We inspect structures, map sites and search for missing people in all weathers, and we fly and repair our own aircraft.
We need a coaxial drone with a cylindrical body, folding rotor blades and a ball-shaped camera gimbal.

1. Volume: 150 aircraft a year.
2. Payload: 3 kg, counting landing gear, camera and satellite receiver.
3. Endurance: 0.26 h of hover to an empty battery, at a take-off mass of 6.1 kg.
4. Mass ready to fly, with camera and battery: no more than 5 kg.
5. Stowage: with blades folded and landing gear off, it slides into our carrying tubes, 160 mm in bore and 720 mm long.
6. Weather: IP56, and flight from -28 to 54 °C.
7. Battery: 12 lithium-ion cells in series, 44.4 V, to suit our chargers. A loose battery must be safe to handle.
8. Field changes: battery and payload come off and go on by hand, without tools, and can't be fitted the wrong way round.
9. Camera: thermal and daylight zoom together. It looks from 30° above the horizon to straight down, pans 150° each way and stays level through 30° of bank.
10. Landing: on flat ground at 0.5 m/s the camera must not touch.
11. Repair: our technicians change blades, landing gear, steering parts and rotor bearings with ordinary hand tools. Wearing parts should be catalogue items where possible.
12. Cost: this is a premium product. Flight performance comes before purchase price, but the parts that we break often must be cheap to replace.
13. Maker: a general precision engineering firm with its own machining, sheet work, polymer and electronics departments, and the usual outside suppliers of castings, mouldings, composites, forgings and coatings.

## Design

**What the flights demand**

At 6.1 kg the rotors lift 60 N. At the highest speed that I allow, 5,600 rpm, they should lift about 9.6 kg, which leaves thrust for wind and climbing. The other hard cases are the pull of the blades at that speed, a landing at 0.5 m/s, and rain from any side.

**Decisions**

1. **Battery above the rotors, payload below.** The battery's 1.4 kg sits 156 mm above the motors (218 kg·mm). Legs and camera, 0.83 kg, hang about 300 mm below (249 kg·mm). With this camera the centre of mass so stays near the rotors; a full 3 kg payload draws it lower. With everything underneath, the two moments would add up.

2. **A mast that stands still.** Power and data must pass from the battery to the payload. Motors in the body with concentric turning shafts would need slip rings for 1,010 W / 44.4 V = 23 A in hover, or a fixed tube inside both shafts as well. I use a fixed 7075 tube, 20 × 16 mm, with both motors round it. The wires fill about 56 of its 201 mm².

3. **Rotors of 506 and 498 mm.** A 650 mm rotor would cut the ideal hover power from about 660 to 510 W. Its blades would be 266 mm long, and hanging from a hinge 383.5 mm above the floor they would foul the legs and end beside the camera. Lower blades of 190 mm pass over the legs by about 1 mm, so their rotor can start from any position once the upper blades are out. These are 194 mm long and hang past the lower hinges, so they must start first, from between them; how the sensorless motors ensure that has to be worked out.

4. **Direct drive.** Loaded hover takes an estimated 0.85 and 0.95 N·m at 4,470 rpm, together 840 W. Top speed takes 1.3 and 1.5 N·m. At 85 % efficiency that is 2.8 × 586 / 0.85 / 44.4 V = 43 A, and the battery gives 40 A continuously, so top speed is for short bursts. The motors give 1.6 N·m continuously and 3 at peak, so no gears are needed. Each bell runs on two 6804 bearings. Air enters through the hubs, and a 3 mm web leads the stators' remaining heat to the drum's 104 ribs.

5. **Steering with the lower rotor only.** Common speed sets height and the difference in torque sets heading, so only roll and pitch need cyclic pitch. A second swashplate would need two more servos above, or rods past both motors. Two servos with 10 mm horns turn 22°, which moves the swashplate's arms, 27 mm out, by 3.7 mm, or 8°. They give 20 N continuously and 60 N at peak. Lift and drive load each of the yoke's two bushes with about √(24² + 30²) = 38 N. At full cyclic the blades flap 6° more, which adds up to 620 N × sin 6° × 59 / 25 = 153 N, so friction needs about 2 × 191 N × 0.1 × 3 mm = 0.11 N·m; the air load on the blades has to be measured.

6. **Blades hinged on a yoke.** A blade of 12.7 g, centred 142 mm out, pulls with 0.0127 × 0.142 × 586² = 620 N. One 7075 yoke round the mast joins both blades, so this pull never reaches the feathering bushes. Blades of glass-filled nylon see 620 / (6 × 4) = 26 MPa at their root sleeves. The peak beside the hole, hot, damp and after many starts, must still be worked out and proved by spinning. Carbon would be stiffer, but blades are what the operator breaks. A stop at 16° limits the lower tips' rise to 52 mm, of 81 mm between the rotors.

7. **A steel sleeve where the mast bends.** The swashplate's ball is part of a stainless sleeve, clamped in the mast's stack with 4 kN. I estimate the first bending mode at 108 Hz with a rigid full load, against 5,600 / 60 = 93 Hz. Forces at twice a turn do cross it, near hover speed with legs and camera fitted.

8. **One twist lock, used three times.** A ring turned by 45° draws four lugs onto a foam seal. Bayonet pins would load four points; screws would need tools. Dowels of 4 and 3 mm allow one position only. Each pole has 36 spring contacts of 2 A, so 72 A against the battery's 60 A peak.

9. **24 cells in a sealed pack.** Twelve pairs of 3 Ah cells hold 266 Wh. They need a shell of 108 mm, 2 mm wider than the core. A loose pack is switched off at both ends until it is locked on and the button is pressed.

10. **Legs that flex.** Four 12 mm carbon tubes slope at 31° and screw into the leg module. They hold the ball 16 mm off the floor. At an estimated 37 N/mm the aircraft sinks 1.6 + √(1.6² + 41) = 8 mm in a landing at 0.5 m/s.

11. **Camera on three hollow motors.** The harness runs through their centres, and hard stops keep it from winding up. Tilt needs an estimated 0.01 N·m of the 0.035 available. The roll motor is only 10 mm long, and its own bearings carry yoke and ball: this needs a life test.

12. **Cables.** Phase wires leave the mast between the bells through a guard. The payload's supply passes a 17 A electronic breaker, so a fault there doesn't switch off the pack in flight.

**Making 150 a year**

- Mast, bells, hubs, lock plates and decks: turned aluminium, then milled or drilled. Their bores and faces set the alignment.
- Yokes and grips: milled 7075. Links and servo brackets: flat pieces, cut by laser, with finished holes.
- Leg module, drum covers, cell holders and gimbal housings: sintered PA12. Their inner webs and cable ways would need costly moulds.
- Straight shells: turned polycarbonate tube. Cap: vacuum formed.
- Blades and shoulder halves: injection moulded, because their curved shapes repeat. The blades' bolt holes are reamed afterwards, so that no weld line crosses the root.
- Bought: motor parts, servos, bearings, cells, cameras, tubes and screws.

**Building and stripping it**

1. Key the drum to the mast; bond in the wire guard and stators.
2. Add bells, covers, hubs and yokes; peel the bearing shims to fit.
3. Slide on the swashplate, and peel its shim until both link bolts slide in; they must still do so with the mast nuts tight.
4. Fit the servo deck, head plate and mast nuts; pull the harness through.
5. Stack the electronics; close the shells and shoulder.
6. Lock on battery, cap and payload; fit legs and blades; balance.

For service, a blade comes off with one hinge bolt, a leg unscrews by hand, and the shoulder's halves come away sideways from the servos and links.

**Against the brief**

- Volume: the processes suit 150 a year.
- Payload 3 kg: to be tested. The core's budget is 1.8 kg, but I estimate 2.33 kg as designed. Full load then means 6.76 kg at take-off with the pack's bumpers, and up to 6.76 + 0.26 = 7 kg with the resized mast, within the estimated thrust, with hover down to about 0.20 h.
- Endurance at 6.1 kg: narrowly missed by estimate. The cells' resistance takes 23² × 0.078 Ω = 41 W more, so 266 / 1,051 = 0.25 h. It needs cells of 3.1 Ah or 30 W less drive power, then a hover test.
- Mass ready to fly: to be weighed. The budget is 4.18 kg, and I estimate 4.18 + 2.33 - 1.8 + 0.03 = 4.74 kg with the heavier core and 0.03 kg of bumpers; the resized mast and any thicker bumpers must stay within the remaining 5 - 4.74 = 0.26 kg.
- Stowage: met, 145 of 160 mm across the gimbal's arm and 647 of 720 mm long.
- IP56: to be tested.
- Temperature: missed at the hot end for full flights. The sealed pack warms by about 35 K and the autopilot lands at 70 °C, so flights shorten above 35 °C. A full load warms it by 35 × (7 / 6.1)^1.5 = 43 K, and shortens them above 27 °C. Full flights at 54 °C need cooled packs, so a bought cool box comes with each aircraft: from 20 °C the pack ends near 20 + 43 = 63 °C, plus what the hot air adds, which has to be measured. Cold capacity is to be tested, with cells rated for -28 °C, as many are only for -20 °C; so is the heat of motors and controllers at 54 °C.
- Battery: met for 44.4 V, and a loose pack's contacts are dead. Charging so takes an adapter that wakes the pack: which plug do your chargers have? Safety after a fall is to be tested: there is no room for a crush zone, so a dropped pack is retired. Moulded bumpers, 4 mm thick, lie round both ends of the shell, where metal spigots back them. They are of chloroprene rubber, because silicone takes no common glue, and the glue is free of solvents, which would crack the polycarbonate. They leave the end faces bare, so each pack comes with two rubber caps, to be worn whenever it is loose. Drop tests of charged packs, on side, edge and end, must show whether bumpers and caps are thick enough.
- Field changes: met, with a 45° turn by hand. Contacts and seal press the ring against both lugs and snap ring, so it resists with about 2 × (72 + 45) N × 0.3 × 50 mm = 3.5 N·m, and the unequal dowels prevent wrong fitting.
- Camera: met in level flight, 38° up, 97° down, 170° of pan each way and 35° of roll. Panned to the low side in a 30° bank, it reaches only 8° above the horizon; to the high side, only 67° below it. Steeper views there take half a turn of pan, after which straight down lies at 90 - 30 = 60° of tilt. Full reach upward would take 60° up, with the leg module in the upper picture: do you need it? The legs cross the picture at some headings.
- Landing: an estimated 8 mm of clearance remains, or 7 mm at 7 kg, less up to 2 mm that the camera's dampers give; to be tested.
- Repair: met for blades, legs, servos and links. Met for the swashplate and the rotor bearings only as exchange units: as loose parts they would need their shims fitted again, and the bearings' outer rings are a tight fit. One unit is the upper bell with bearings and hub, the other the lower bell with bearings, hub, yoke, links and swashplate. Each comes on a tube, from which it slides onto the mast. The swashplate's shim takes up 0.74 - 0.5 = 0.24 mm of bearing width, and is peeled at the works, so none is fitted in the field; such spares cost more. The mast's stack must still come apart. The payload's leads therefore have 5.5 mm plugs at the breaker, which pass through the head plate's 20 mm bore, and the thin supply pair is unplugged below and drawn up with the plate, so spanners and keys suffice. Cells are bonded in, so the pack is replaced whole. Bearings and bushes are catalogue items, the swashplate's bronze seats are not.
- Cost: not costed; spare blades, legs and exchange units must be priced before release.
- Vibration: the bending mode's margin is only about 15 %, so the first aircraft needs a tap test and a hover test. Mast and sleeve must be sized again until the mode also lies well above twice the hover speed at any load, which is up to 2 × 4,470 × √(7 / 6.1) / 60 = 160 Hz. Larger bearings don't fit inside the stators, so this perhaps takes a wider mast in bearings of thinner section.

The model that follows doesn't have the resized mast yet, nor the packs' end caps, charging adapter and cool box, nor the exchange units' tubes. I won't release it without that mast and the packs' drop tests.

design.py (build123d, millimetres) builds the pieces and their assembly, and ends with product, the parts list, where each made piece names the folder of its shop programs. Its other words: bodies: what moves as one, the first standing still; joins: how the copies of a body hold; joints: a tree, each at 0 in the pose drawn; stops: copies that meet at the end of a range; loops: pins that close a linkage; followers: pushed along until they touch; cables: drawn only; order: each copy with the way it comes from, and how far; show: about six seconds of the product at work; yearly: how many are made in a year; spec: the ratings, loads, sizes and flows of such a product; drives: what moves each axis; tools: tool points with their payload; balances: it walks, flies, swims or balances. Part 1 of 4:

FILE: design.py
"""Coaxial cylindrical drone: receiver cap, battery, two-rotor core, leg module and ball gimbal."""
import math
from collections import namedtuple
from functools import cache

from build123d import *


# ---------------------------------------------------------------- the stack, from the floor up
CORE_R = 53
SHELL_BORE_R = 51.8
SPIGOT_R = 51.7
SPIGOT_BORE_R = 49.2
SPIGOT_L = 5.8
CORE_AZ = -12  # the arming button faces this way
BALL_Z = 69
MODULE_Z = 155
PAYLOAD_LOCK_Z = 235.5
BAND_Z, BAND_H = 294, 9
SWASH_Z = 361.5
DRUM_Z = 424
HEAD_Z, HEAD_TOP_Z = 483.5, 504.5
BATTERY_LOCK_Z = 532
CAP_LOCK_Z = 628
CAP_TOP_Z = 663
UPPER_AZ, LOWER_AZ = -41, 47

# ---------------------------------------------------------------- twist locks; z = 0 is the joint face, +z the module
LOCK_H = 7.2  # from the joint face to the flange
FLANGE_T = 1
PLATE_T = 2.5
NECK_R, NECK_BORE_R, SOCKET_BORE_R = 49, 46.8, 45.5
PLATE_BORE_R, WINDOW_R = 49.6, 30
BOARD_SEAL_R, BOARD_SEAL_W, BOARD_SEAL_T, REBATE_R, REBATE_DEPTH = 31.3, 2, 1.6, 32.6, 1.1  # each board shuts its plate's window on a foam gasket in a rebate
POST_R, POSTS = 39, 4  # circle of the screws that hold every stack together
RING_H, RING_BORE_R, RING_ROOM_R = 14, 49.1, 51.5
PADS, PAD_R, PAD_ARC, PAD_CHAMFER = 16, 54.2, 12, 0.7
FLUTES, FLUTE_PITCH, FLUTE_DEPTH = 4, 2.6, 0.3  # on each pad; pitch in degrees
CUTTER_R = 1.6  # inside corners of the small milled pieces
LUGS, LUG_R, LUG_H, LUG_ARC, LUG_GAP = 4, 51.3, 3.5, 34, 46
LUG_RAMP, LEAD_IN = 18, 1.2  # the lug's spiral flank runs down a chamfer under the ring's lip and draws the module onto its seal
UNLOCK = 45  # degrees from locked to open
SNAP_T, SNAP_GROOVE_W = 1.2, 1.25  # flat snap rings and their grooves
RETAINER_Z, RETAINER_R0, RETAINER_R1, RETAINER_FLOOR_R = -2, 48, 49.7, 47.3  # the lock ring hangs on one all round
RING_MOUTH_R, RING_LEAD_IN = 51, 1.3  # the mouth catches it wherever it lies, out to 50.4, and presses it into the socket's groove as the ring goes on
STOP_Z, STOP_AZ, STOP_PIN_R, STOP_DEPTH = -5.4, 56.25, 50.3, 3.1  # a pin of the socket runs in a recess of the ring
DETENT_AZ, DETENT_DEPTH = 168.75, 0.35
GUIDE_PINS, GUIDE_L = ((4, 90), (3, 270)), 10  # diameter and azimuth: they go in one way only, before the lugs reach the ring
GUIDE_DEPTH, GUIDE_BOSS_W = 8, 6.6  # their holes are blind
RELIEF_R0, RELIEF_R1, POST_PAD_W = 34.5, 45.5, 12  # pockets between the posts lighten the plug plate
CORD, GLAND_W, GLAND_DEPTH = 1.5, 2, 1.05  # O-rings, squeezed by 20 to 23 %, and their grooves
FACE_SEAL_R, FACE_SEAL_W, FACE_SEAL_T = 45, 2, 2.4  # closed-cell foam, squeezed by 0.7 with 45 N
FACE_GLAND_W, FACE_GLAND_DEPTH, LEDGE_R, LEDGE_T = 2.4, 1.6, 43.5, 3.6  # its groove
BATTERY_SCREWS, BATTERY_SCREW_Z = 6, -10.6
BATTERY_SPIGOT_L, BATTERY_GLAND_Z = 6.3, -12.3  # the pack's O-ring lies between the screws and the cells
BOARD_T, CONTACT_BOARD_T = 1.6, 2.4  # the thick ones bow under 0.2 against the 72 N of the contacts
BOARD_W, BOARD_R = 66, 43
CONTACT_PITCH, CONTACT_COLUMNS, CONTACT_ROWS = 2.54, 20, 6  # 120 contacts at each end of the core
WIRE_PADS, WIRE_HOLE_D = [(22, 14), (22, -14), (13, 22), (13, -22)], 2.85  # plus; minus lies opposite in x
DATA_SOCKET = (0, -22)  # side entry: its mouth faces the middle

# ---------------------------------------------------------------- mast and motors; u is measured from the middle of the drum
# The swash sleeve is steel, and stiffens the mast where it bends most: the first mode lies above the rotors' top speed of 93 Hz at any load, at 108 Hz with a rigid full load and at 134 with legs and gimbal.
MAST_R, MAST_BORE_R = 10, 8  # aluminium, like most of the stack that it clamps: of its 0.18 of stretch, cold and heat change 0.04
MAST_Z0, MAST_Z1, MAST_THREAD_L = 301, 493, 9  # M20 x 1 at both ends, nuts at 16 N m for 4 kN, tightened again after the first run
MAST_CORD, MAST_GLAND_R, MAST_GLAND_W = 1, 10.8, 1.4  # O-rings at the two dry bays: slid on over a fitting sleeve, then shut in between sleeve and hub
SLIP_R = 10.015  # bores that slide on the mast
PRESS, PIN_FIT, BEARING_FIT, CAN_FIT = 0.03, 0.02, 0.025, 0.07  # interference on the diameter; the last two hold from -28 to 85 C
BEARING_NIP, BEARING_PRELOAD = 0.03, 0.02  # by so much the hub's pilot clamps the outer rings, and their spacer is longer than the inner one
BOND, GLUE, PRINT_PLAY = 0.03, 0.1, 0.3  # play on the diameter: for retaining compound, for epoxy, in a printed seat
SLEEVE_R, SLEEVE_FOOT_R, SLEEVE_FOOT_H = 11.5, 12.8, 1.5
KEY_D, KEYWAY_W, KEYWAY_R, KEYSEAT_R = 3, 3.1, 12.3, 9  # key pins
PHASE_HOLE_D, PHASE_WAY = 10, 8.4
GUARD_W, GUARD_H, GUARD_ROUND, GUARD_T = 10.1, 7.2, 2.2, 0.85  # takes the motors' leads between the bells, 0.9 clear of each
DRUM_HALF, DRUM_BORE_R, WEB_HALF = 15, 49.7, 1.5
RIBS, RIB_MODULE, RIB_CHAMFER = 104, 1, 1  # cut like the teeth of a gear
BOSS_R0, BOSS_R1, SEAT_R = 19.5, 21.5, 23.5  # stator boss
WEB_DRAINS, WEB_DRAIN_D, WEB_DRAIN_R = 4, 4, 45  # else the web is solid, and leads the stators' heat to the ribs
WIRE_SLOT_W, WIRE_SLOT_R = 10.4, 25
STATOR_U, STATOR_H, STATOR_R, STATOR_SLOTS = 6.5, 12, 33, 24
COIL_OVER = 3
MAGNET_R, CAN_R0, CAN_R1, MAGNETS = 33.5, 35.3, 36.6, 28
BEARING_R, BEARING_W = 16, 7  # 6804: 20 x 32 x 7
BEARING_U, SPACER_L = 5.5, 6
BEARING_SHIM_T = 0.2  # peeled from 0.5 until the hub nips the outer rings: 0.2 with the widest bearings, 0.44 with the narrowest
LIP_R = 14.75
BELL_R, BELL_SLEEVE_R = 34, 18
BELL_DISC_U, CAN_END_U, BELL_U = 22.5, 26.5, 27.5
BELL_VENT_R, BELL_VENT_D = 27, 13  # each bell draws cooling air in through its hub and throws it out past its cover
HUB_VENTS = ((0, 27, 11), (90, 23.5, 6))  # azimuth, radius, diameter
HUB_T, HUB_SCREW_R = 3, 26
HUB_X, HUB_Y, HUB_BORE_R = 20.5, 13.5, 12.25
HINGE_U = 40.5  # the rotor planes are 81 apart
COVER_U, COVER_BORE_R, COVER_T = 27, 38.2, 1.4
COVER_BEAD_W, COVER_BEAD_H = 1.8, 0.8
COVER_SCREW_R, COVER_SEAT_U = 44, 18.5
STACK_U = BEARING_U + 2 * BEARING_W + SPACER_L

# ---------------------------------------------------------------- yokes, grips and blades
HINGE_R = 59
YOKE_T, YOKE_Y, YOKE_SHOULDER_X, YOKE_NECK_X, FORK_Y, KNUCKLE_R = 12, 22, 13, 44, 8, 4.5  # a diamond that tapers into two slim forks
YOKE_WINDOW = (43.3, 32, 8)  # 0.3 of end play between hub and bushes
FORK_GAP, FORK_ROOT = 10.7, 6
YOKE_SLOT = (28, 45, 6)  # from, to, height
PIVOT_D, PIVOT_SLEEVE_D, PIVOT_SLEEVE_L = 4, 6, 10  # each screw clamps a hardened sleeve on the hub
PIVOT_BUSH_BORE = 6  # shaft diameter
PIVOT_BUSH_OD = 8  # housing bore
PIVOT_BUSH_L = 8  # length in all, flange included
PIVOT_BUSH_FLANGE = 12  # flange diameter
PIVOT_BUSH_WALL = 1.0  # wall and flange thickness
PIVOT_BUSH_CH = 0.6  # length of the 20 degree lead-in outside
LINK_R, LINK_T, LINK_GAP = 31, 4, 4.2
STAY_R, STAY_FOOT_R = 27, 30  # the upper yoke has shorter ears, from which its stays slope outward
LINK_BOLT_D, LINK_BUSH_OD, LINK_END_R = 3, 4.5, 4
EAR_X, EAR_H, EAR_R = 6, 7, 3.5
GRIP_W, GRIP_T, GRIP_L, GRIP_NOSE_R, GRIP_NECK_X = 9, 7.5, 22, 5.5, 7  # it thins from its eye, and widens into a round nose
BUSH_BORE, BUSH_OD, BUSH_L, BUSH_FLANGE, BUSH_T = 4, 5.5, 5, 9, 0.75  # steel-backed PTFE: pv 0.9 MPa m/s at full cyclic in hover, of 1.8 allowed
ROOT_X, ROOT_T, ROOT_W, ROOT_BOLT_X = 9, 4, 16, GRIP_L - GRIP_NOSE_R
ROOT_SLEEVE_D = 6  # steel, pressed into the root: 26 MPa on the nylon at full speed
FLAP_STOP = 16  # above level: a blade cones 3 degrees, and flaps 6 more under full cyclic and 4.5 in fast flight
FOLD = 90 + FLAP_STOP
# Hanging, the lower blades pass just over the legs, so that their rotor starts from any position
BLADE_L, LOWER_BLADE_L, LOWER_STEEPER = 194, 190, 1.5  # the lower ones work in the upper rotor's wash
# from the hinge, leading edge, trailing edge, thickness, pitch in degrees, camber
BLADE = [(GRIP_L - 0.5, 7.6, -7.6, 3.7, 0, 0), (26, 9, -11.5, 3.7, 5, 0.3), (31, 10, -18, 3.6, 13, 0.8), (37, 10.7, -22, 3.5, 18, 1.2), (46, 11, -22.5, 3.4, 19, 1.5), (60, 10.4, -21, 3.2, 18, 1.5),
         (84, 9.6, -18, 3, 16, 1.3), (113, 9.2, -14.8, 2.6, 13.5, 1.1), (145, 8.9, -11.4, 2.3, 11.5, 0.9), (172, 8.6, -8.5, 2, 10, 0.7), (BLADE_L, 8.4, -6.4, 1.7, 9, 0.6)]
LOWER_BLADE = [(min(x, LOWER_BLADE_L), lead, trail, thick, pitch + LOWER_STEEPER * (k > 1), camber) for k, (x, lead, trail, thick, pitch, camber) in enumerate(BLADE)]

# ---------------------------------------------------------------- swashplate and servos
SWASH_BALL_R, SEAT_OD, SEAT_H = 13.5, 31, 4
SWASH_BEARING = (35, 47, 7)  # 6807
SNAP_DEPTH, SNAP_W, SNAP_LAND = 0.5, 1.5, 1  # a snap ring holds each of its rings against a shoulder
SWASH_SHIM_T = 0.5  # peeled from 1 until both link bolts slide in with the mast nuts tight: 0.5 with the widest bearings, 0.74 with the narrowest
SWASH_RING_R, SWASH_BODY_R = 25, 19
SWASH_ARM_Z, SWASH_ARM_T = -13, 6
PUSH_R, HORN_L = 27, 10
EYE_BORE, EYE_R, EYE_BALL_D, EYE_BALL_W = 8, 5.7, 6, 7  # spherical bearing 2 x 8
ARM_W = 5
DRAG_PIN_D, DRAG_PIN_L = 3, 6
DECK_Z0, DECK_Z1, DECK_HUB_Z, HUB_R = 308.5, 313, 320, 13
DECK_BOSS_R, DECK_BOSS_Z = 16, 318.5
SERVO_Z = 326
SERVO_L, SERVO_W, SERVO_EARS, SERVO_HOLES, SERVO_AXIS = 22.8, 12.2, 32.3, 27.8, 6.1  # 12 mm servo
SERVO_UP, SERVO_DOWN, SERVO_COLLAR, SERVO_EAR_T, HORN_FACE = 6.8, 15.9, 10.8, 2.5, 14.3
BRACKET_T, BRACKET_L, TOE_L, TOE_H = 5, 33.2, 5.2, 4.5
SERVO_TRAVEL, FEATHER = 22, 8  # the autopilot keeps the tilt from both servos together within FEATHER
HAT_R, HAT_DRAFT = 51.15, 0.3  # the shoulder's halves are screwed onto this cone
SHOULDER_TOP_Z, SHOULDER_R, SHOULDER_ROUND, SHOULDER_BORE_R, SHOULDER_T = 371, 50.8, 22, 37, 1.5
SHOULDER_LIP_W, SHOULDER_LIP_FALL = 2, 0.4  # a raised lip round the opening; its top slopes for the mould
SHOULDER_AZ, SEAM = 13, 0.2  # two like halves, which come off sideways for work on the servos and links
SEAM_BOLTS = ((47.5, 324), (44, 359))  # distance from the axis and height of the bolts that join them, in oval pockets
SEAM_POCKET_D, SEAM_NUT_AF, SEAM_FLOOR, SEAM_BOSS_D, SEAM_DRAFT = 4.6, 4.1, 2, 7.2, 0.6
SHELL_SCREW_Z, DRAIN_AZ = 305.3, 25
PLATE_W, PLATE_H, PLATE_RISE = 20, 11, 1
SERVO_LEAD, GROMMET_D = (2, 39), 9.5  # the hole passes the servo's plug
VENT = (-22, -22)

# ---------------------------------------------------------------- electronics and battery
HEAD_FLOOR_Z, HEAD_HUB_Z, HEAD_BORE_R, HEAD_ROUND = 487.1, 474, 50.3, 10
HEAD_CONE_R, HEAD_CONE_H = 30, 3.5  # the floor thickens toward the mast
HEAD_SLOTS, HEAD_SLOT_W, HEAD_SLOT_H, HEAD_SLOT_R = 96, 2, 7, 52.8
STANDOFFS = (25, 30, 10)  # under the bulkhead, from the top down
TRAY_T, POWER_R = 1.5, 44
POWER_Z = DECK_Z0 - STANDOFFS[0] - BOARD_T
TRAY_Z = POWER_Z - STANDOFFS[1] - TRAY_T
POWER_PLUGS = {"supply": (6, 37), "autopilot": (-36, -4), "payload": (0, -37), "wake": (15, -35), "servo 1": (-13, 36), "servo 2": (-35, 16), "radio": (37, -9), "panel": (37, 7)}  # all face down, in reach once the avionics shell is off
BREAKER_X, BREAKER_L, BREAKER_W, BREAKER_CORNER, BREAKER_SPACER = -33.5, 46, 24, 8, 3  # in the head, opposite the plug that feeds it
BREAKER_SCREW_XY = [(17.5, 3), (-17.5, 3)]
BREAKER_PADS = {"in": ((18.5, -7), (-6.6, 8.5)), "out": ((-18.5, -7), (-12, 8.5)), "avionics": ((6.5, 9), (11, 9))}  # plus and minus
LEAD_PLUG_D, LEAD_PLUG_H = 5.5, 9  # on the pads "out"; they pass through the head plate when it comes off
CAP_STANDOFF, GROUND_T, GROUND_HOLE_Y = 10, 1, -12
CELL_D, CELL_L, CELL_PITCH, STRIP = 18.4, 65, 18.6, (28, 6, 0.3)  # 18650 cells, measured over their shrink sleeves
BATTERY_R, BATTERY_BORE_R = 54, 52.7  # 2 wider than the core, to take 24 such cells
BUMPER_T, BUMPER_H, BUMPER_NOTCH_W, BUMPER_NOTCH_H = 4, 9, 5.6, 5.2  # round both ends of the pack, over its metal spigots; the notches clear the pack screws
OUTER_CELL_R = 43.3
INNER_CELLS = {"H": (24, 12.7), "I": (8.6, 23.2), "J": (-10, 22.8), "K": (-23.7, 10.2), "L": (10.5, 0), "M": (-8.1, 0)}  # A to G lie on the outer circle; all are mirrored in y
STRING_NAMES = ("B+ A+ A- B- C- D- E- F- G- G+ F+ E+", "C+ I+ H+ H- L+ I- J- K- M+ K+ J+ D+")  # two strings side by side, from plus to minus; cross strips join them at every step
HOLDER_T, HOLDER_FLOOR_R = 1.5, 49.4
HOLDER_SKIRT_W, HOLDER_SKIRT_H = 1.8, 5.2  # stiffens floor and rim
HOLDER_RIM = (48.4, BATTERY_BORE_R - 0.1, -0.3, 0.5)  # radii and heights; it bears on the shell next to the metal ends, and keeps a blow off the cells
POCKET_D, POCKET_DEPTH, DIVIDER_AREA = 18.7, 4, 20  # smaller dividers would break off, and are left out
WELD_WINDOW_D, WINDOW_OFF_POST = 5, 6
DUCT_Y, DUCT_D = 11.6, 7.8
PACK_VENT_AZ, PACK_VENT_D = 105, 6  # on the far side, between two cells
CELLS_Z = (BATTERY_LOCK_Z + CAP_LOCK_Z - CELL_L) / 2
HOLDER_POST = CELLS_Z - 2 * STRIP[2] - BATTERY_LOCK_Z - PLATE_T - CONTACT_BOARD_T

# ---------------------------------------------------------------- legs; s is measured up the leg from the middle of the foot
FOOT_R, FOOT_CIRCLE_R = 10, 334
LEG_SLOPE, LEG_SKEW, LEG_D = 31, 6.6, 12
LEG_S0, LEG_S1 = 1, 335
FERRULE_S, FERRULE_D, SOCKET_S, SOCKET_L = 317, 14, 343, 40
FERRULE_BORE, STUD_D, STUD_L = 12.1, 8, 12
SOCKET_THREAD_L, SOCKET_HOLLOW_D = 14, 11
COLLAR_AZ, COLLAR_Z, COLLAR_D = -40.5, 188.5, 31
COLLAR_RISE, COLLAR_LIP_W, COLLAR_LIP_H, COLLAR_BLEND = 0.3, 1, 1.8, 0.8  # a lip blends the collar into the ferrule
MODULE_T, MODULE_WALL, MODULE_ROUND, MODULE_POST_L = 2.5, 2, 12, 31
MODULE_BORE_R, MOUTH_FLARE, MOUTH_L = SHELL_BORE_R + 0.05, 0.35, 1.1  # a lead-in of 18 degrees, its edges rounded by blasting, takes the greased O-ring
LEG_WEB_T, LEG_WEB_Z0, LEG_WEB_Z1 = 2.4, 179, 216  # a web in each leg's plane takes its moment from wall to wall: the aircraft sinks 1.6 at rest, and the print sees 20 MPa in a landing at 1 m/s
DAMPER_R, DAMPER_D, DAMPER_H = 28, 8, 12  # the gimbal rides on them at about 37 Hz, half the rotors' speed
FOAM_W, FOAM_T, FOAM_GAP = 3, 5, 3.5  # seal round the gimbal's base
LEG_GLAND_D, LEG_GLAND_L = 8.5, 2  # an O-ring here keeps the leg from shaking loose

# ---------------------------------------------------------------- gimbal; origin in the middle of the ball, x along the line of sight
GIMBAL_AZ, BALL_AHEAD, BALL_TILT = -43, 5, 3
BALL_R, BALL_Y, BALL_T = 53, 27, 2
CHEEK_Y, CHEEK_GAP, CHEEK_BLUNT = 44, 0.8, 1.1  # the rim ends in a narrow land
PANE_H, PANE_W, PANE_X, PANE_UP, PANE_ASIDE = 43, 32, 45.5, 27.5, -5
PANE_T, PANE_BEVEL, PANE_BEVEL_H = 2, 3.6, 6  # the recess flares in front of the glass
LID_R, LID_T, LID_SCREW_R = 42.4, 4, 39
TILT_BOSS_R, TILT_BOSS_Y, TILT_BOSS_L, TILT_CAP_T, CAP_SCREW_R = 20, 53, 17, 3, 17
TILT_MOTOR_Y, COUPLING_AF, COUPLING_L, COUPLING_TAPER = 50, 11.4, 4, 20
FRAME_R0, FRAME_R1, FRAME_H, FRAME_ROUND = 54, 59, 24, 3.5  # the bridge behind the ball
FRAME_FLANKS = [(29, -37.5), (50.3, -27.8, 8), (FRAME_R1 + 1, -11), (FRAME_R1 + 1, 27), (TILT_BOSS_R - 2, 47)]  # radius and y: it dies away in the plain cheek, and runs up to the boss of the other
STRAP_END_X, STRAP_END_R, STRAP_SHIFT = 26, 9, (2.5, -0.3)  # a low tongue on the plain cheek: the cheek's own dome, shifted so that it rises to 1.2 at its end
WIRE_WAY_W, WIRE_WAY_R, BOSS_WAY_R = 3, 57, 17.3  # for the leads to tilt motor and cameras
MOTOR_R, MOTOR_BORE_R, STATOR_SCREW_R, STATOR_TAP_L, ROTOR_SCREW_R = 14, 3, 9.5, 5, 8  # gimbal motors
MOTOR_L, ROLL_MOTOR_L = 18, 10  # pan and tilt work against the wind; the ball is round about its roll axis, where a flat motor does
ARM_BACK_X, ARM_Y, ARM_KNEE_X, ROLL_HOUSING_R, ROLL_TAPER_X = -76, 13, -43, 16.5, -69
PAN_HUB_R, PAN_HUB_Z0, PAN_HUB_Z1 = 12.5, 127, 139
BASE_R, BASE_Z, BASE_FLANGE_R, BASE_HOLE_R = 19, 140, 26.5, 20.2
BASE_TOP_Z = MODULE_Z + MODULE_T + DAMPER_H + 3
CAMERA_Y, THERMAL_Z, ZOOM_Z = -20, 18, -17
TILT_BEARING_SIZE = (4, 9, 4)  # 684
PAN_RANGE, ROLL_RANGE, TILT_RANGE, OVERRUN = (-170, 170), (-35, 35), (-35, 100), 2  # hard stops lie so far past each end, and keep the harness from winding up
LUG_BORE_R, ROLL_LUG_ARC, TILT_PIN_R, TILT_PIN_AZ, TILT_PIN_L = 14.6, 16, 17.3, 60, 26
BALL_VENT_X = 24

UP = (Align.CENTER, Align.CENTER, Align.MIN)
DOWN = (Align.CENTER, Align.CENTER, Align.MAX)
FLIP = Rot(180, 0, 0)
Bore = namedtuple("Bore", "at d depth kind sink")  # the z axis of "at" points out of the hole


def polar(r, angle):
    return r * math.cos(math.radians(angle)), r * math.sin(math.radians(angle))


def turns(count, start=0):
    return [Rot(0, 0, start + 360 * k / count) for k in range(count)]


def circle_of(count, r, z=0, start=0):
    return [turn * Pos(r, 0, z) for turn in turns(count, start)]


def radial(angle, r, z):
    """A place on a cylinder, with its z axis pointing outward."""
    return Rot(0, 0, angle) * Pos(r, 0, z) * Rot(0, 90, 0)


def each(frames, places):
    return [frame * place for frame in frames for place in places]


def segments(points):
    """The sides of a closed polygon as (start, end, middle of an arc or None). A third value rounds its corner, or chamfers it if negative."""
    corners = []
    for k, point in enumerate(points):
        here, size = Vector(point[:2]), point[2] if len(point) > 2 else 0
        a, b = ((Vector(points[i % len(points)][:2]) - here).normalized() for i in (k - 1, k + 1))
        half = math.radians(a.get_angle(b)) / 2
        back = size / math.tan(half) if size > 0 else -size
        middle = here + (a + b).normalized() * (size / math.sin(half) - size) if size > 0 else None
        corners.append((here + a * back, here + b * back, middle))
    sides = [side for corner, after in zip(corners, corners[1:] + corners[:1]) for side in (corner, (corner[1], after[0], None))]
    return [side for side in sides if (side[1] - side[0]).length > 1e-6]


def outline(points, plane=Plane.XY):
    """The sketch of such a polygon."""
    return plane * Face(Wire([Edge.make_line(a, b) if m is None else Edge.make_three_point_arc(a, m, b) for a, b, m in segments(points)]))


def section(points):
    """The sketch of a turned piece, from its (radius, height) corners."""
    return outline(points, Plane.XZ)


def tube_section(r0, r1, z0, z1, chamfer=0.2):
    return [(r0, z0, -chamfer), (r1, z0, -chamfer), (r1, z1, -chamfer), (r0, z1, -chamfer)]


def bores(places, d, depth, kind="drill", sink=0):
    return [Bore(place, d, depth, kind, sink) for place in places]


def drill(holes):
    """Drilled, reamed and tapped holes in the part that is being built."""
    for size in dict.fromkeys((h.d, h.depth, h.sink) for h in holes):
        d, depth, sink = size
        with Locations(*[h.at for h in holes if (h.d, h.depth, h.sink) == size]):
            Cylinder(d / 2, depth, align=DOWN, mode=Mode.SUBTRACT)
            if sink:
                Cone(0, sink / 2, sink / 2, align=DOWN, mode=Mode.SUBTRACT)


def wedge(arc, r=60):
    """The sketch of a sector about +x."""
    return outline([(0, 0), polar(r, -arc / 2), polar(r, 0), polar(r, arc / 2)])


def arc_block(r0, r1, z0, z1, start, arc):
    """Part of a ring about z, from the azimuth start on."""
    with BuildPart() as block:
        revolve(section([(r0, z0), (r1, z0), (r1, z1), (r0, z1)]).rotate(Axis.Z, start), Axis.Z, arc)
    return block.part


def corners_at(sketch, r):
    return [v for v in sketch.vertices() if abs(math.hypot(v.X, v.Y) - r) < 1e-4]


POST_PLACES = circle_of(POSTS, POST_R, start=45)


# ================================================================ twist locks
SHELL_Z = LOCK_H + FLANGE_T
PLATE_STEP_Z = SHELL_Z + 1


def plate_back(spigot_r, flange_r, spigot_l=SPIGOT_L, lead_in=0.5):
    """What plug and socket share: flange, and spigot for a shell."""
    return [(NECK_R, LOCK_H), (flange_r, LOCK_H), (flange_r, SHELL_Z), (spigot_r, SHELL_Z), (spigot_r, SHELL_Z + spigot_l, -lead_in), (PLATE_BORE_R, SHELL_Z + spigot_l), (PLATE_BORE_R, PLATE_STEP_Z, 0.5)]


PLUG_SECTION = [(WINDOW_R, 0), (LUG_R, 0, -0.4), (LUG_R, LUG_H, -0.2), (NECK_R, LUG_H), *plate_back(SPIGOT_R, CORE_R), (WINDOW_R, PLATE_STEP_Z)]
BATTERY_SPIGOT_R = BATTERY_BORE_R - GLUE
REBATE_Z = PLATE_T - REBATE_DEPTH
SOCKET_INSIDE = [(SOCKET_BORE_R, PLATE_STEP_Z), (SOCKET_BORE_R, LEDGE_T, 0.5), (LEDGE_R, LEDGE_T), (LEDGE_R, PLATE_T, 0.4), (REBATE_R, PLATE_T), (REBATE_R, REBATE_Z), (WINDOW_R, REBATE_Z)]
SOCKET_SECTION, BATTERY_SOCKET_SECTION = ([(WINDOW_R, 0), (NECK_R, 0, -0.5)] + [(p[0], -p[1], *p[2:]) for p in plate_back(*sizes) + SOCKET_INSIDE]
                                          for sizes in ((SPIGOT_R, CORE_R), (BATTERY_SPIGOT_R, BATTERY_R, BATTERY_SPIGOT_L, 0.2)))
SOCKET_RACE, RING_RACE = ((r, RETAINER_Z - SNAP_GROOVE_W, RETAINER_Z) for r in (RETAINER_FLOOR_R, RETAINER_R1))  # grooves: radius of the floor, from, to
SOCKET_GLAND = (SPIGOT_R - GLAND_DEPTH, -SHELL_Z - 2 - GLAND_W, -SHELL_Z - 2)
BATTERY_GLAND = (BATTERY_BORE_R - 0.8, BATTERY_GLAND_Z - MAST_GLAND_W, BATTERY_GLAND_Z)  # for a cord of 1
PLUG_GLAND = (SOCKET_GLAND[0], -SOCKET_GLAND[2], -SOCKET_GLAND[1])  # takes an O-ring in the leg module, glue in battery and cap
NECK_WALL = NECK_R - SOCKET_BORE_R
GUIDES = [(d, Pos(*polar(POST_R, azimuth))) for d, azimuth in GUIDE_PINS]
STOP_PIN, DETENT = radial(STOP_AZ, NECK_R, STOP_Z), radial(DETENT_AZ, NECK_R, STOP_Z)
SOCKET_HOLES = (bores(POST_PLACES, 3.4, PLATE_T, sink=6.8) + [Bore(place, d - PIN_FIT, PLATE_T, "ream", 0) for d, place in GUIDES]
                + bores([STOP_PIN], 2 - PIN_FIT, NECK_WALL + 0.3, "ream") + bores([DETENT], 3, NECK_WALL + 0.3, "tap"))
BATTERY_SCREW_PLACES = [radial(360 / BATTERY_SCREWS * k, BATTERY_SPIGOT_R, BATTERY_SCREW_Z) for k in range(BATTERY_SCREWS)]
BATTERY_SOCKET_HOLES = SOCKET_HOLES + bores(BATTERY_SCREW_PLACES, 2.5, BATTERY_SPIGOT_R - PLATE_BORE_R + 0.3, "tap")
PLUG_HOLES = bores([p * FLIP for p in POST_PLACES], 3.4, PLATE_T, sink=6.8)
GUIDE_HOLES = [Bore(place * FLIP, d + 0.2, GUIDE_DEPTH, "drill", d + 1.6) for d, place in GUIDES]
RING_SECTION = [(RING_BORE_R, RING_LEAD_IN - RING_H / 2), (RING_MOUTH_R, -RING_H / 2), (PAD_R, -RING_H / 2, -PAD_CHAMFER), (PAD_R, RING_H / 2, -PAD_CHAMFER), (RING_BORE_R, RING_H / 2, -0.3)]
RING_ROOM = (RING_ROOM_R, -0.3, LUG_H + 0.05)
DETENT_NOTCHES = [polar(RING_BORE_R + DETENT_DEPTH - 1, DETENT_AZ - a) for a in (0, UNLOCK)]


def groove(r_floor, z0, z1, r_mouth=CORE_R + 1):
    return section([(r_floor, z0), (r_mouth, z0), (r_mouth, z1), (r_floor, z1)])


@cache
def make_socket_plate(battery=False):
    with BuildPart() as plate:
        revolve(section(BATTERY_SOCKET_SECTION if battery else SOCKET_SECTION), Axis.Z)
        revolve(groove(*SOCKET_RACE), Axis.Z, mode=Mode.SUBTRACT)
        revolve(groove(*(BATTERY_GLAND if battery else SOCKET_GLAND)), Axis.Z, mode=Mode.SUBTRACT)
        revolve(groove(FACE_SEAL_R - FACE_GLAND_W / 2, -FACE_GLAND_DEPTH, 0, FACE_SEAL_R + FACE_GLAND_W / 2), Axis.Z, mode=Mode.SUBTRACT)
        drill(BATTERY_SOCKET_HOLES if battery else SOCKET_HOLES)
    return plate.part


def make_battery_socket():
    return make_socket_plate(battery=True)


@cache
def plug_lugs():
    def flank(share):
        return polar(NECK_R + (LUG_R - NECK_R) * share, LUG_ARC / 2 - LUG_RAMP * share)
    with BuildSketch() as lug:
        with BuildLine():
            ThreePointArc(flank(-0.1), flank(0.6), flank(1.3))
            Polyline(flank(1.3), polar(CORE_R, -LUG_ARC / 2), (0, 0), flank(-0.1))
        make_face()
    with BuildSketch() as lugs:
        with PolarLocations(0, LUGS):
            add(lug.sketch)
        Circle(NECK_R)
        fillet(corners_at(lugs, NECK_R), CUTTER_R)
    return lugs.sketch


@cache
def plug_room():
    """The pocket for the board; two bosses stay, for the guide holes."""
    with BuildSketch() as room:
        Circle(NECK_BORE_R)
        with Locations(*[Rot(0, 0, azimuth) for _, azimuth in GUIDE_PINS]):
            SlotCenterPoint((NECK_BORE_R, 0), (POST_R, 0), GUIDE_BOSS_W, mode=Mode.SUBTRACT)
        fillet([v for v in corners_at(room, NECK_BORE_R) if abs(v.Y) > 1], 3.2)
    return room.sketch


@cache
def plug_reliefs():
    with BuildSketch() as reliefs:
        Circle(RELIEF_R1)
        Circle(RELIEF_R0, mode=Mode.SUBTRACT)
        with Locations(*POST_PLACES, *[Rot(0, 0, azimuth) * Pos(POST_R, 0) for _, azimuth in GUIDE_PINS]):
            Rectangle(20, POST_PAD_W, mode=Mode.SUBTRACT)
        fillet(reliefs.vertices(), 3.2)
    return reliefs.sketch


@cache
def make_plug_plate():
    with BuildPart() as plate:
        revolve(section(PLUG_SECTION), Axis.Z)
        extrude(Pos(0, 0, PLATE_T) * plug_room(), PLATE_STEP_Z - PLATE_T, mode=Mode.SUBTRACT)
        revolve(groove(WINDOW_R - 1, REBATE_Z, PLATE_T, REBATE_R), Axis.Z, mode=Mode.SUBTRACT)
        extrude(Pos(0, 0, REBATE_Z) * plug_reliefs(), REBATE_DEPTH, mode=Mode.SUBTRACT)
        revolve(groove(*PLUG_GLAND), Axis.Z, mode=Mode.SUBTRACT)
        with BuildSketch():
            Circle(CORE_R + 1)
            add(plug_lugs(), mode=Mode.SUBTRACT)
        extrude(amount=LUG_H, mode=Mode.SUBTRACT)
        drill(PLUG_HOLES + GUIDE_HOLES)
    return plate.part


@cache
def ring_gaps():
    with BuildSketch() as gaps:
        with PolarLocations(0, LUGS, UNLOCK):
            add(wedge(LUG_GAP))
        Circle(RING_ROOM_R, mode=Mode.INTERSECT)
        fillet(corners_at(gaps, RING_ROOM_R), CUTTER_R)
        Circle(RING_BORE_R - 3)
    return gaps.sketch


@cache
def ring_recess():
    """The stop pin meets one of its ends when the ring is locked, and the other when it is open."""
    with BuildSketch() as recess:
        add(wedge(UNLOCK + 2 * math.degrees(math.asin(1 / RING_BORE_R))).rotate(Axis.Z, STOP_AZ - UNLOCK / 2))
        Circle(RING_ROOM_R, mode=Mode.INTERSECT)
        fillet(corners_at(recess, RING_ROOM_R), 1.1)
    return recess.sketch


@cache
def ring_pads():
    with BuildSketch() as pads:
        with PolarLocations(0, PADS):
            add(wedge(PAD_ARC))
        Circle(PAD_R + 2, mode=Mode.INTERSECT)
        Circle(CORE_R)
        fillet(corners_at(pads, CORE_R), CUTTER_R)
    return pads.sketch


FLUTE_ANGLES = [(k - (FLUTES - 1) / 2) * FLUTE_PITCH for k in range(FLUTES)]
FLUTE_R = 1.5


@cache
def make_lock_ring():
    with BuildPart() as ring:
        revolve(section(RING_SECTION), Axis.Z)
        with BuildSketch():
            add(ring_pads())
            with Locations(*[polar(PAD_R - FLUTE_DEPTH + FLUTE_R, a + 360 / PADS * k) for k in range(PADS) for a in FLUTE_ANGLES]):
                Circle(FLUTE_R, mode=Mode.SUBTRACT)
        extrude(amount=RING_H, both=True, mode=Mode.INTERSECT)
        for room in (RING_ROOM, RING_RACE):
            revolve(groove(*room, RING_BORE_R - 1), Axis.Z, mode=Mode.SUBTRACT)
        with Locations((0, 0, RING_ROOM[2])):
            Cone(RING_BORE_R + LEAD_IN, RING_BORE_R - LEAD_IN, 2 * LEAD_IN, align=UP, mode=Mode.SUBTRACT)
        extrude(Pos(0, 0, 1) * ring_gaps(), RING_H, mode=Mode.SUBTRACT)
        with BuildSketch(Plane.XY.offset(-RING_H / 2)):
            add(ring_recess())
            with Locations(*DETENT_NOTCHES):
                Circle(1)
        extrude(amount=STOP_DEPTH, mode=Mode.SUBTRACT)
    return ring.part


def stack_plate(width, r, hole_d=3.2):
    """The sketch of a board or plate that stands on the four posts."""
    with BuildSketch() as plate:
        Rectangle(width, width)
        Circle(r, mode=Mode.INTERSECT)
        with Locations(*POST_PLACES):
            Circle(hole_d / 2, mode=Mode.SUBTRACT)
    return plate.sketch


@cache
def make_interface_board():
    with BuildPart() as board:
        extrude(stack_plate(BOARD_W, BOARD_R), CONTACT_BOARD_T)
        with Locations(*[(side * x, y) for x, y in WIRE_PADS for side in (1, -1)]):
            Hole(WIRE_HOLE_D / 2)
    return board.part


# ================================================================ mast and motors
MAST_SECTION = tube_section(MAST_BORE_R, MAST_R, MAST_Z0 - DRUM_Z, MAST_Z1 - DRUM_Z, 0.5)
DRUM_KEY, DECK_KEY, HEAD_KEY = radial(180, MAST_R, 0), radial(180, DECK_BOSS_R, DECK_Z1 + 2.8), radial(180, HUB_R, HEAD_HUB_Z + 4)
MAST_HOLES = bores([DRUM_KEY], KEY_D - PIN_FIT, 2.5, "ream") + bores([radial(0, MAST_R, 0)], PHASE_HOLE_D + GLUE, 4.5)
KEYSEATS = [(MAST_Z0 - DRUM_Z - 3, DECK_KEY.position.Z - DRUM_Z + 0.5), (MAST_Z1 - DRUM_Z + 3, HEAD_KEY.position.Z - DRUM_Z - 0.5)]  # open at the ends of the mast


def keyway():
    """Broached in the hub of the drum"""
    return outline([(0, KEYWAY_W / 2), (-KEYWAY_R, KEYWAY_W / 2), (-KEYWAY_R, -KEYWAY_W / 2), (0, -KEYWAY_W / 2)])


@cache
def make_mast():
    with BuildPart() as mast:
        revolve(section(MAST_SECTION), Axis.Z)
        with BuildSketch(Plane.YZ.offset(-KEYSEAT_R)):
            for z0, z1 in KEYSEATS:
                SlotCenterPoint((0, (z0 + z1) / 2), (0, z1), KEYWAY_W)
        extrude(amount=-3, mode=Mode.SUBTRACT)
        drill(MAST_HOLES)
    return mast.part


DRUM_HALF_SECTION = [(SLEEVE_R, BEARING_U), (SLEEVE_R, WEB_HALF), (BOSS_R0, WEB_HALF), (BOSS_R0, DRUM_HALF), (BOSS_R1, DRUM_HALF), (BOSS_R1, STATOR_U), (SEAT_R, STATOR_U),
                     (SEAT_R, WEB_HALF), (DRUM_BORE_R, WEB_HALF), (DRUM_BORE_R, DRUM_HALF), (CORE_R, DRUM_HALF, -RIB_CHAMFER)]
DRUM_SECTION = [(SLIP_R, BEARING_U)] + DRUM_HALF_SECTION + [(r, -u, *corner) for r, u, *corner in DRUM_HALF_SECTION[::-1]] + [(SLIP_R, -BEARING_U)]
COVER_SCREW_AZ = 22.5
DRUM_HOLES = bores(circle_of(8, COVER_SCREW_R, WEB_HALF, COVER_SCREW_AZ), 2.5, 2 * WEB_HALF, "tap") + bores(circle_of(WEB_DRAINS, WEB_DRAIN_R, WEB_HALF, 45), WEB_DRAIN_D, 2 * WEB_HALF)


def rib_outline():
    """The 20 degree teeth round the drum, with a rib on +x."""
    pitch_r, slope, points = RIBS * RIB_MODULE / 2, math.tan(math.radians(20)), []
    for k in range(RIBS):
        for side, rise in ((-1, -1.25), (-1, 1), (1, 1), (1, -1.25)):
            half = (math.pi / 4 - rise * slope) * RIB_MODULE
            points.append(polar(pitch_r + rise * RIB_MODULE, 360 * k / RIBS + side * math.degrees(half / pitch_r)))
    return outline(points)


def wire_slot():
    with BuildSketch() as slot:
        SlotCenterPoint((WIRE_SLOT_R / 2 + 1, 0), (WIRE_SLOT_R, 0), WIRE_SLOT_W)
    return slot.sketch


@cache
def make_motor_drum():
    with BuildPart() as drum:
        revolve(section(DRUM_SECTION), Axis.Z)
        extrude(rib_outline(), DRUM_HALF + 1, both=True, mode=Mode.INTERSECT)
        extrude(wire_slot(), DRUM_HALF, both=True, mode=Mode.SUBTRACT)
        extrude(keyway(), BEARING_U, both=True, mode=Mode.SUBTRACT)
        drill(DRUM_HOLES)
    return drum.part


@cache
def make_wire_guard():
    """Its snout lines the hole in the mast, its tunnel fills the drum's slot as far as the stators, and two tabs lie on the web"""
    mouth = MAST_R + GLUE
    with BuildPart() as guard:
        with BuildSketch(Plane.YZ.offset(mouth)):
            RectangleRounded(GUARD_W, GUARD_H, GUARD_ROUND)
        extrude(amount=BOSS_R1 - mouth)
        with BuildSketch(Plane.YZ.offset(mouth + 1)):
            Circle(PHASE_HOLE_D / 2)
        extrude(amount=-5)
        with Locations((SLEEVE_R + 1, 0, WEB_HALF)):
            Box(2, WIRE_SLOT_W + 2.6, 1.2, align=UP)
        with BuildSketch(Plane.YZ.offset(mouth)):
            RectangleRounded(GUARD_W - 2 * GUARD_T, GUARD_H - 2 * GUARD_T, GUARD_ROUND - GUARD_T)
        extrude(amount=BOSS_R1, mode=Mode.SUBTRACT)
        drill(bores([radial(0, mouth, 0)], PHASE_WAY, 5))
    return guard.part


BELL_BORE_R = BEARING_R - BEARING_FIT / 2  # the outer rings are shut in between the lip and the hub's pilot
CAN_SEAT_R = CAN_R0 + CAN_FIT / 2  # the magnet ring is shrunk on, against a shoulder, and pinned
BELL_SECTION = [(LIP_R, BEARING_U - 1), (BELL_SLEEVE_R, BEARING_U - 1, -0.3), (BELL_SLEEVE_R, BELL_DISC_U, 1.5), (CAN_SEAT_R, BELL_DISC_U, -0.4), (CAN_SEAT_R, CAN_END_U), (CAN_R1, CAN_END_U),
                (CAN_R1, BELL_U), (BELL_BORE_R, BELL_U, -0.4), (BELL_BORE_R, BEARING_U), (LIP_R, BEARING_U)]
HUB_SCREW_PLACES = circle_of(4, HUB_SCREW_R, start=45)
CAN_PIN_PLACES = [radial(a, CAN_SEAT_R, (BELL_DISC_U + CAN_END_U) / 2) for a in (45, 225)]
BELL_HOLES = bores(each([Pos(0, 0, BELL_U)], HUB_SCREW_PLACES), 3, BELL_U - BELL_DISC_U, "tap") + bores(circle_of(4, BELL_VENT_R, BELL_U), BELL_VENT_D, BELL_U - BELL_DISC_U)
BELL_PIN_HOLES = bores(CAN_PIN_PLACES, 2 - PIN_FIT, 4.6, "ream")


@cache
def make_rotor_bell():
    with BuildPart() as bell:
        revolve(section(BELL_SECTION), Axis.Z)
        drill(BELL_HOLES + BELL_PIN_HOLES)
    return bell.part


HUB_U, HUB_TOP_U = BELL_U + HUB_T, HINGE_U + 4
HUB_BOSS_R, PILOT_U = 24, STACK_U + BEARING_SHIM_T - BEARING_NIP
HUB_SECTION = [(HUB_BORE_R, BELL_U), (LIP_R, BELL_U), (LIP_R, PILOT_U), (BEARING_R - 0.03, PILOT_U, -0.3), (BEARING_R - 0.03, BELL_U), (BELL_R, BELL_U), (BELL_R, HUB_U, -0.5),
               (HUB_BOSS_R, HUB_U), (HUB_BOSS_R, HUB_TOP_U), (HUB_BORE_R, HUB_TOP_U, -0.4)]
STAY_FEET = circle_of(2, STAY_FOOT_R, HUB_U, 90)
HUB_HOLES = (bores(each([Pos(0, 0, HUB_U)], HUB_SCREW_PLACES), 3.4, HUB_T, sink=6.8) + bores(STAY_FEET, 2.2, HUB_T)
             + [hole for azimuth, r, d in HUB_VENTS for hole in bores(circle_of(2, r, HUB_U, azimuth), d, HUB_T)]
             + bores([radial(a, HUB_X, HINGE_U) for a in (0, 180)], PIVOT_D, 8.6, "tap"))


def hub_boss():
    return outline([(x * HUB_X, y * HUB_Y, 8) for x, y in ((1, 1), (-1, 1), (-1, -1), (1, -1))])

@cache
def make_rotor_hub():
    with BuildPart() as hub:
        revolve(section(HUB_SECTION), Axis.Z)
        with BuildSketch(Plane.XY.offset(HUB_U)):
            Circle(BELL_R)
            add(hub_boss(), mode=Mode.SUBTRACT)
        extrude(amount=HUB_TOP_U - HUB_U, mode=Mode.SUBTRACT)
        drill(HUB_HOLES)
    return hub.part


INNER_SPACER_SECTION = tube_section(SLIP_R, SLEEVE_R, 0, SPACER_L)
OUTER_SPACER_SECTION = tube_section(LIP_R - 0.25, BEARING_R - 0.04, 0, SPACER_L + BEARING_PRELOAD)
MAST_SLEEVE_L = HEAD_HUB_Z - DRUM_Z - STACK_U
MAST_SLEEVE_SECTION = [(SLIP_R, 0, -0.2), (SLEEVE_R, 0, -0.2), (SLEEVE_R, MAST_SLEEVE_L - SLEEVE_FOOT_H, 0.4), (SLEEVE_FOOT_R, MAST_SLEEVE_L - SLEEVE_FOOT_H), (SLEEVE_FOOT_R, MAST_SLEEVE_L), (SLIP_R, MAST_SLEEVE_L, -0.2)]


def turned(points):
    with BuildPart() as piece:
        revolve(section(points), Axis.Z)
    return piece.part


def make_inner_spacer():
    return turned(INNER_SPACER_SECTION)


def make_outer_spacer():
    return turned(OUTER_SPACER_SECTION)


def make_mast_sleeve():
    return turned(MAST_SLEEVE_SECTION)


COVER_POSTS = circle_of(4, COVER_SCREW_R, start=COVER_SCREW_AZ)


@cache
def make_drum_cover():
    """Cooling air and rain leave by the gap between its lip and the bell."""
    rise = COVER_U - DRUM_HALF
    bead_r, bead_u = COVER_BORE_R + COVER_BEAD_W, COVER_U + COVER_BEAD_H
    skin = [(COVER_BORE_R, bead_u, 0.6), (bead_r, bead_u, 0.6), (bead_r, COVER_U), (CORE_R, COVER_U, rise - 0.5), (CORE_R, DRUM_HALF)]
    with BuildPart() as posts:
        with Locations(*each([Pos(0, 0, WEB_HALF)], COVER_POSTS)):
            Cylinder(3.6, COVER_U - 0.5, align=UP)
        revolve(section([(COVER_BORE_R, 0), (COVER_BORE_R, COVER_U - 0.5), (CORE_R - 0.5, COVER_U - 0.5, rise - 1), (CORE_R - 0.5, 0)]), Axis.Z, mode=Mode.INTERSECT)
    with BuildPart() as cover:
        revolve(section(skin + [(DRUM_BORE_R - 0.15, DRUM_HALF), (DRUM_BORE_R - 0.15, DRUM_HALF - 2, -0.4), (DRUM_BORE_R - 1.5, DRUM_HALF - 2), (DRUM_BORE_R - 1.5, DRUM_HALF + 1.4),
                                (CORE_R - 1.8, DRUM_HALF + 1.4), (CORE_R - 1.8, COVER_U - COVER_T, 9), (COVER_BORE_R, COVER_U - COVER_T)]), Axis.Z)
        add(posts.part)
        drill(bores(each([Pos(0, 0, COVER_U)], COVER_POSTS), 2.8, COVER_U) + bores(each([Pos(0, 0, COVER_U)], COVER_POSTS), 5, COVER_U - COVER_SEAT_U))
    return cover.part


# ================================================================ yokes, grips and blades
FORK_X = HINGE_R - FORK_ROOT
UPPER_YOKE, LOWER_YOKE = (STAY_R, KNUCKLE_R), (LINK_R, YOKE_T / 2)  # radius of the links, and of the knuckles: the lower ones take the cyclic loads
ALONG_X, ALONG_Y = Rot(0, 90, 0), Rot(-90, 0, 0)  # turn z into +x and +y


def yoke_holes(link_r):
    return (bores([radial(0, FORK_X, 0)], PIVOT_BUSH_OD, 2 * FORK_X, "ream") + bores(each(turns(2), [Pos(HINGE_R, FORK_Y) * ALONG_Y]), BUSH_BORE, 2 * FORK_Y, "ream")
            + bores(each(turns(2), [Pos(EAR_X, link_r) * ALONG_X]), LINK_BOLT_D, 2 * EAR_X, "ream"))


def mirrored(quarter):
    """The corners of an outline that is symmetric about both axes."""
    half = quarter + [(-p[0], *p[1:]) for p in quarter[::-1]]
    return half + [(p[0], -p[1], *p[2:]) for p in half[::-1]]


@cache
def yoke_plan(link_r, knuckle_r):
    with BuildSketch() as plan:
        add(outline(mirrored([(HINGE_R + knuckle_r, FORK_Y), (YOKE_NECK_X, FORK_Y, 12), (YOKE_SHOULDER_X, YOKE_Y, 6), (EAR_X, YOKE_Y, CUTTER_R), (EAR_X, link_r + EAR_R, 1)])))
        RectangleRounded(*YOKE_WINDOW, mode=Mode.SUBTRACT)
        with PolarLocations(FORK_X, 2):
            Rectangle(20, FORK_GAP, align=(Align.MIN, Align.CENTER), mode=Mode.SUBTRACT)
            with Locations(*[(CUTTER_R, side * (GRIP_W / 2 + 0.1)) for side in (1, -1)]):
                Circle(CUTTER_R, mode=Mode.SUBTRACT)  # corner reliefs, clear of the face that stops the grip
        with PolarLocations(link_r + EAR_R, 2, 90):
            SlotOverall(4 * EAR_R + LINK_GAP + 0.4, LINK_GAP, mode=Mode.SUBTRACT)
    return plan.sketch


@cache
def yoke_side(knuckle_r):
    taper = [(YOKE_NECK_X + 2, YOKE_T / 2)] if knuckle_r < YOKE_T / 2 else []
    with BuildSketch() as side:
        add(outline(mirrored([(HINGE_R, knuckle_r), *taper])))
        with PolarLocations(HINGE_R, 2):
            Circle(knuckle_r)
        with PolarLocations((YOKE_SLOT[0] + YOKE_SLOT[1]) / 2, 2):
            SlotOverall(YOKE_SLOT[1] - YOKE_SLOT[0], YOKE_SLOT[2], mode=Mode.SUBTRACT)
    return side.sketch


def rotor_yoke(link_r, knuckle_r):
    """Joins both blades round the mast and carries their pull."""
    with BuildPart() as yoke:
        extrude(yoke_plan(link_r, knuckle_r), YOKE_T / 2, both=True)
        extrude(Plane.XZ * yoke_side(knuckle_r), link_r + 5, both=True, mode=Mode.INTERSECT)
        with Locations(*[(0, y * (YOKE_Y + 10), z * (EAR_H / 2 + 2)) for y in (1, -1) for z in (1, -1)]):
            Box(30, 20, 4, mode=Mode.SUBTRACT)  # the ears are thinner than the frame
        drill(yoke_holes(link_r))
    return yoke.part


def make_upper_yoke():
    return rotor_yoke(*UPPER_YOKE)


def make_lower_yoke():
    return rotor_yoke(*LOWER_YOKE)


GRIP_HOLES = bores([Pos(0, GRIP_W / 2) * ALONG_Y], BUSH_OD, GRIP_W, "ream") + bores([Pos(ROOT_BOLT_X, 0, GRIP_T / 2)], 3.1, GRIP_T)
HEEL = [((z * math.sin(math.radians(FLAP_STOP)) - FORK_ROOT) / math.cos(math.radians(FLAP_STOP)), z) for z in (KNUCKLE_R, KNUCKLE_R / 2)]
GRIP_HEEL = -HEEL[1][0]


@cache
def grip_side():
    with BuildSketch() as side:
        add(outline([*HEEL, (-GRIP_HEEL, -KNUCKLE_R, KNUCKLE_R), (2, -KNUCKLE_R, 6), (GRIP_NECK_X, -GRIP_T / 2, 6), (GRIP_L, -GRIP_T / 2), (GRIP_L, GRIP_T / 2), (GRIP_NECK_X, GRIP_T / 2, 6), (2, KNUCKLE_R, 6)]))
        with Locations((GRIP_L, 0)):
            SlotOverall(2 * (GRIP_L - ROOT_X + ROOT_T / 2 + 0.2), ROOT_T + 0.1, mode=Mode.SUBTRACT)
    return side.sketch


@cache
def grip_plan():
    half = [(-GRIP_HEEL - 1, GRIP_W / 2), (GRIP_NECK_X, GRIP_W / 2, 10), (ROOT_BOLT_X - 3, GRIP_NOSE_R, 10), (GRIP_L, GRIP_NOSE_R, GRIP_NOSE_R)]
    return outline(half + [(p[0], -p[1], *p[2:]) for p in half[::-1]])


@cache
def make_blade_grip():
    """Its slanted heel lies flat against the yoke when the blade has risen to its stop."""
    with BuildPart() as grip:
        extrude(Plane.XZ * grip_side(), GRIP_NOSE_R + 1, both=True)
        extrude(grip_plan(), KNUCKLE_R + 1, both=True, mode=Mode.INTERSECT)
        drill(GRIP_HOLES)
    return grip.part


def blade_curves(row, hand):
    """Upper and lower side of one section, each from the leading to the trailing edge; hand is 1 or -1."""
    x, lead, trail, thick, pitch, camber = row
    steps = [(0, 0), (0.04, 0.45), (0.14, 0.82), (0.32, 1), (0.55, 0.9), (0.78, 0.65), (0.94, 0.4), (1, 0)]  # share of chord, share of thickness
    def point(f, t):
        y = lead + (trail - lead) * f
        return Vector(x, hand * y, y * math.tan(math.radians(pitch)) + 4 * camber * f * (1 - f) + t * thick / 2)
    return [Edge.make_spline([point(f, side * t) for f, t in steps], parameters=list(range(len(steps)))) for side in (1, -1)]


ROOT_END_X = BLADE[0][0] + 0.5
ROOT_HOLES = bores([Pos(ROOT_BOLT_X, 0, ROOT_T / 2)], ROOT_SLEEVE_D - PRESS, ROOT_T, "ream")  # not moulded, so that no weld line crosses the root


@cache
def blade_root():
    with BuildPart() as root:
        with BuildSketch():
            add(outline([(ROOT_X, -ROOT_W / 2, 6), (ROOT_END_X, -ROOT_W / 2), (ROOT_END_X, ROOT_W / 2), (ROOT_X, ROOT_W / 2, 6)]))
        extrude(amount=ROOT_T / 2, both=True)
    return root.part


def aerofoil(rows, hand):
    with BuildPart() as foil:
        loft([Face(Wire(blade_curves(row, hand))) for row in rows])
    return foil.part


def blade(rows, hand):
    with BuildPart() as piece:
        add(aerofoil(rows, hand))
        add(blade_root())
        drill(ROOT_HOLES)
    return piece.part


@cache
def make_upper_blade():
    return blade(BLADE, 1)


@cache
def make_lower_blade():
    return blade(LOWER_BLADE, -1)


# ================================================================ cyclic control
PITCH_LINK_L = DRUM_Z - HINGE_U - SWASH_Z
PUSHROD_L = SWASH_Z + SWASH_ARM_Z - SERVO_Z
STAY_L = HINGE_U - HUB_U
LINK_HOLES = bores([Pos(0, 0, LINK_T)], LINK_BUSH_OD, LINK_T, "ream") + bores([Pos(PITCH_LINK_L, 0, LINK_T)], EYE_BORE - PRESS, LINK_T, "ream")
PUSHROD_HOLES = bores([Pos(x, 0, LINK_T) for x in (0, PUSHROD_L)], EYE_BORE - PRESS, LINK_T, "ream")
DRAG_LINK_HOLES = PUSHROD_HOLES[:1] + bores([Pos(PUSHROD_L, 0, LINK_T)], DRAG_PIN_D + 0.03, LINK_T, "ream")
STAY_HOLES = bores([Pos(0, 0, LINK_T)], LINK_BOLT_D + 0.03, LINK_T, "ream") + bores([Pos(STAY_L, STAY_FOOT_R - STAY_R, LINK_T / 2) * ALONG_X], 2, 6.5, "tap")


def link_plan(length, r0, r1):
    with BuildSketch() as plan:
        Rectangle(length, 5, align=(Align.MIN, Align.CENTER))
        Circle(r0)
        with Locations((length, 0)):
            Circle(r1)
        fillet([v for v in plan.vertices() if abs(abs(v.Y) - 2.5) < 1e-6], 2)
    return plan.sketch


def stay_plan():
    with BuildSketch() as plan:
        add(outline([(0, -EAR_R), (STAY_L, STAY_FOOT_R - STAY_R - 3.4), (STAY_L, BELL_R - STAY_R), (STAY_L - 3, BELL_R - STAY_R), (0, EAR_R)]))
        Circle(EAR_R)
    return plan.sketch


def flat(sketch, thickness, holes=()):
    with BuildPart() as piece:
        extrude(sketch, thickness, dir=(0, 0, 1))
        drill(holes)
    return piece.part


@cache
def make_pitch_link():
    """Hinged in the yoke, so that it also drags the swashplate round."""
    return flat(link_plan(PITCH_LINK_L, LINK_END_R, EYE_R), LINK_T, LINK_HOLES)


@cache
def make_pushrod():
    return flat(link_plan(PUSHROD_L, EYE_R, EYE_R), LINK_T, PUSHROD_HOLES)


def make_drag_link():
    """A pushrod that is hinged on its horn, so that it also keeps the fixed ring from turning."""
    return flat(link_plan(PUSHROD_L, EYE_R, EAR_R), LINK_T, DRAG_LINK_HOLES)


@cache
def make_pitch_stay():
    """Holds the upper yoke at its fixed pitch."""
    return flat(stay_plan(), LINK_T, STAY_HOLES)


SLEEVE_Z0, SLEEVE_Z1 = DECK_HUB_Z - SWASH_Z, DRUM_Z - STACK_U - SWASH_SHIM_T - SWASH_Z
BALL_HALF = math.sqrt(SWASH_BALL_R**2 - SLEEVE_R**2)
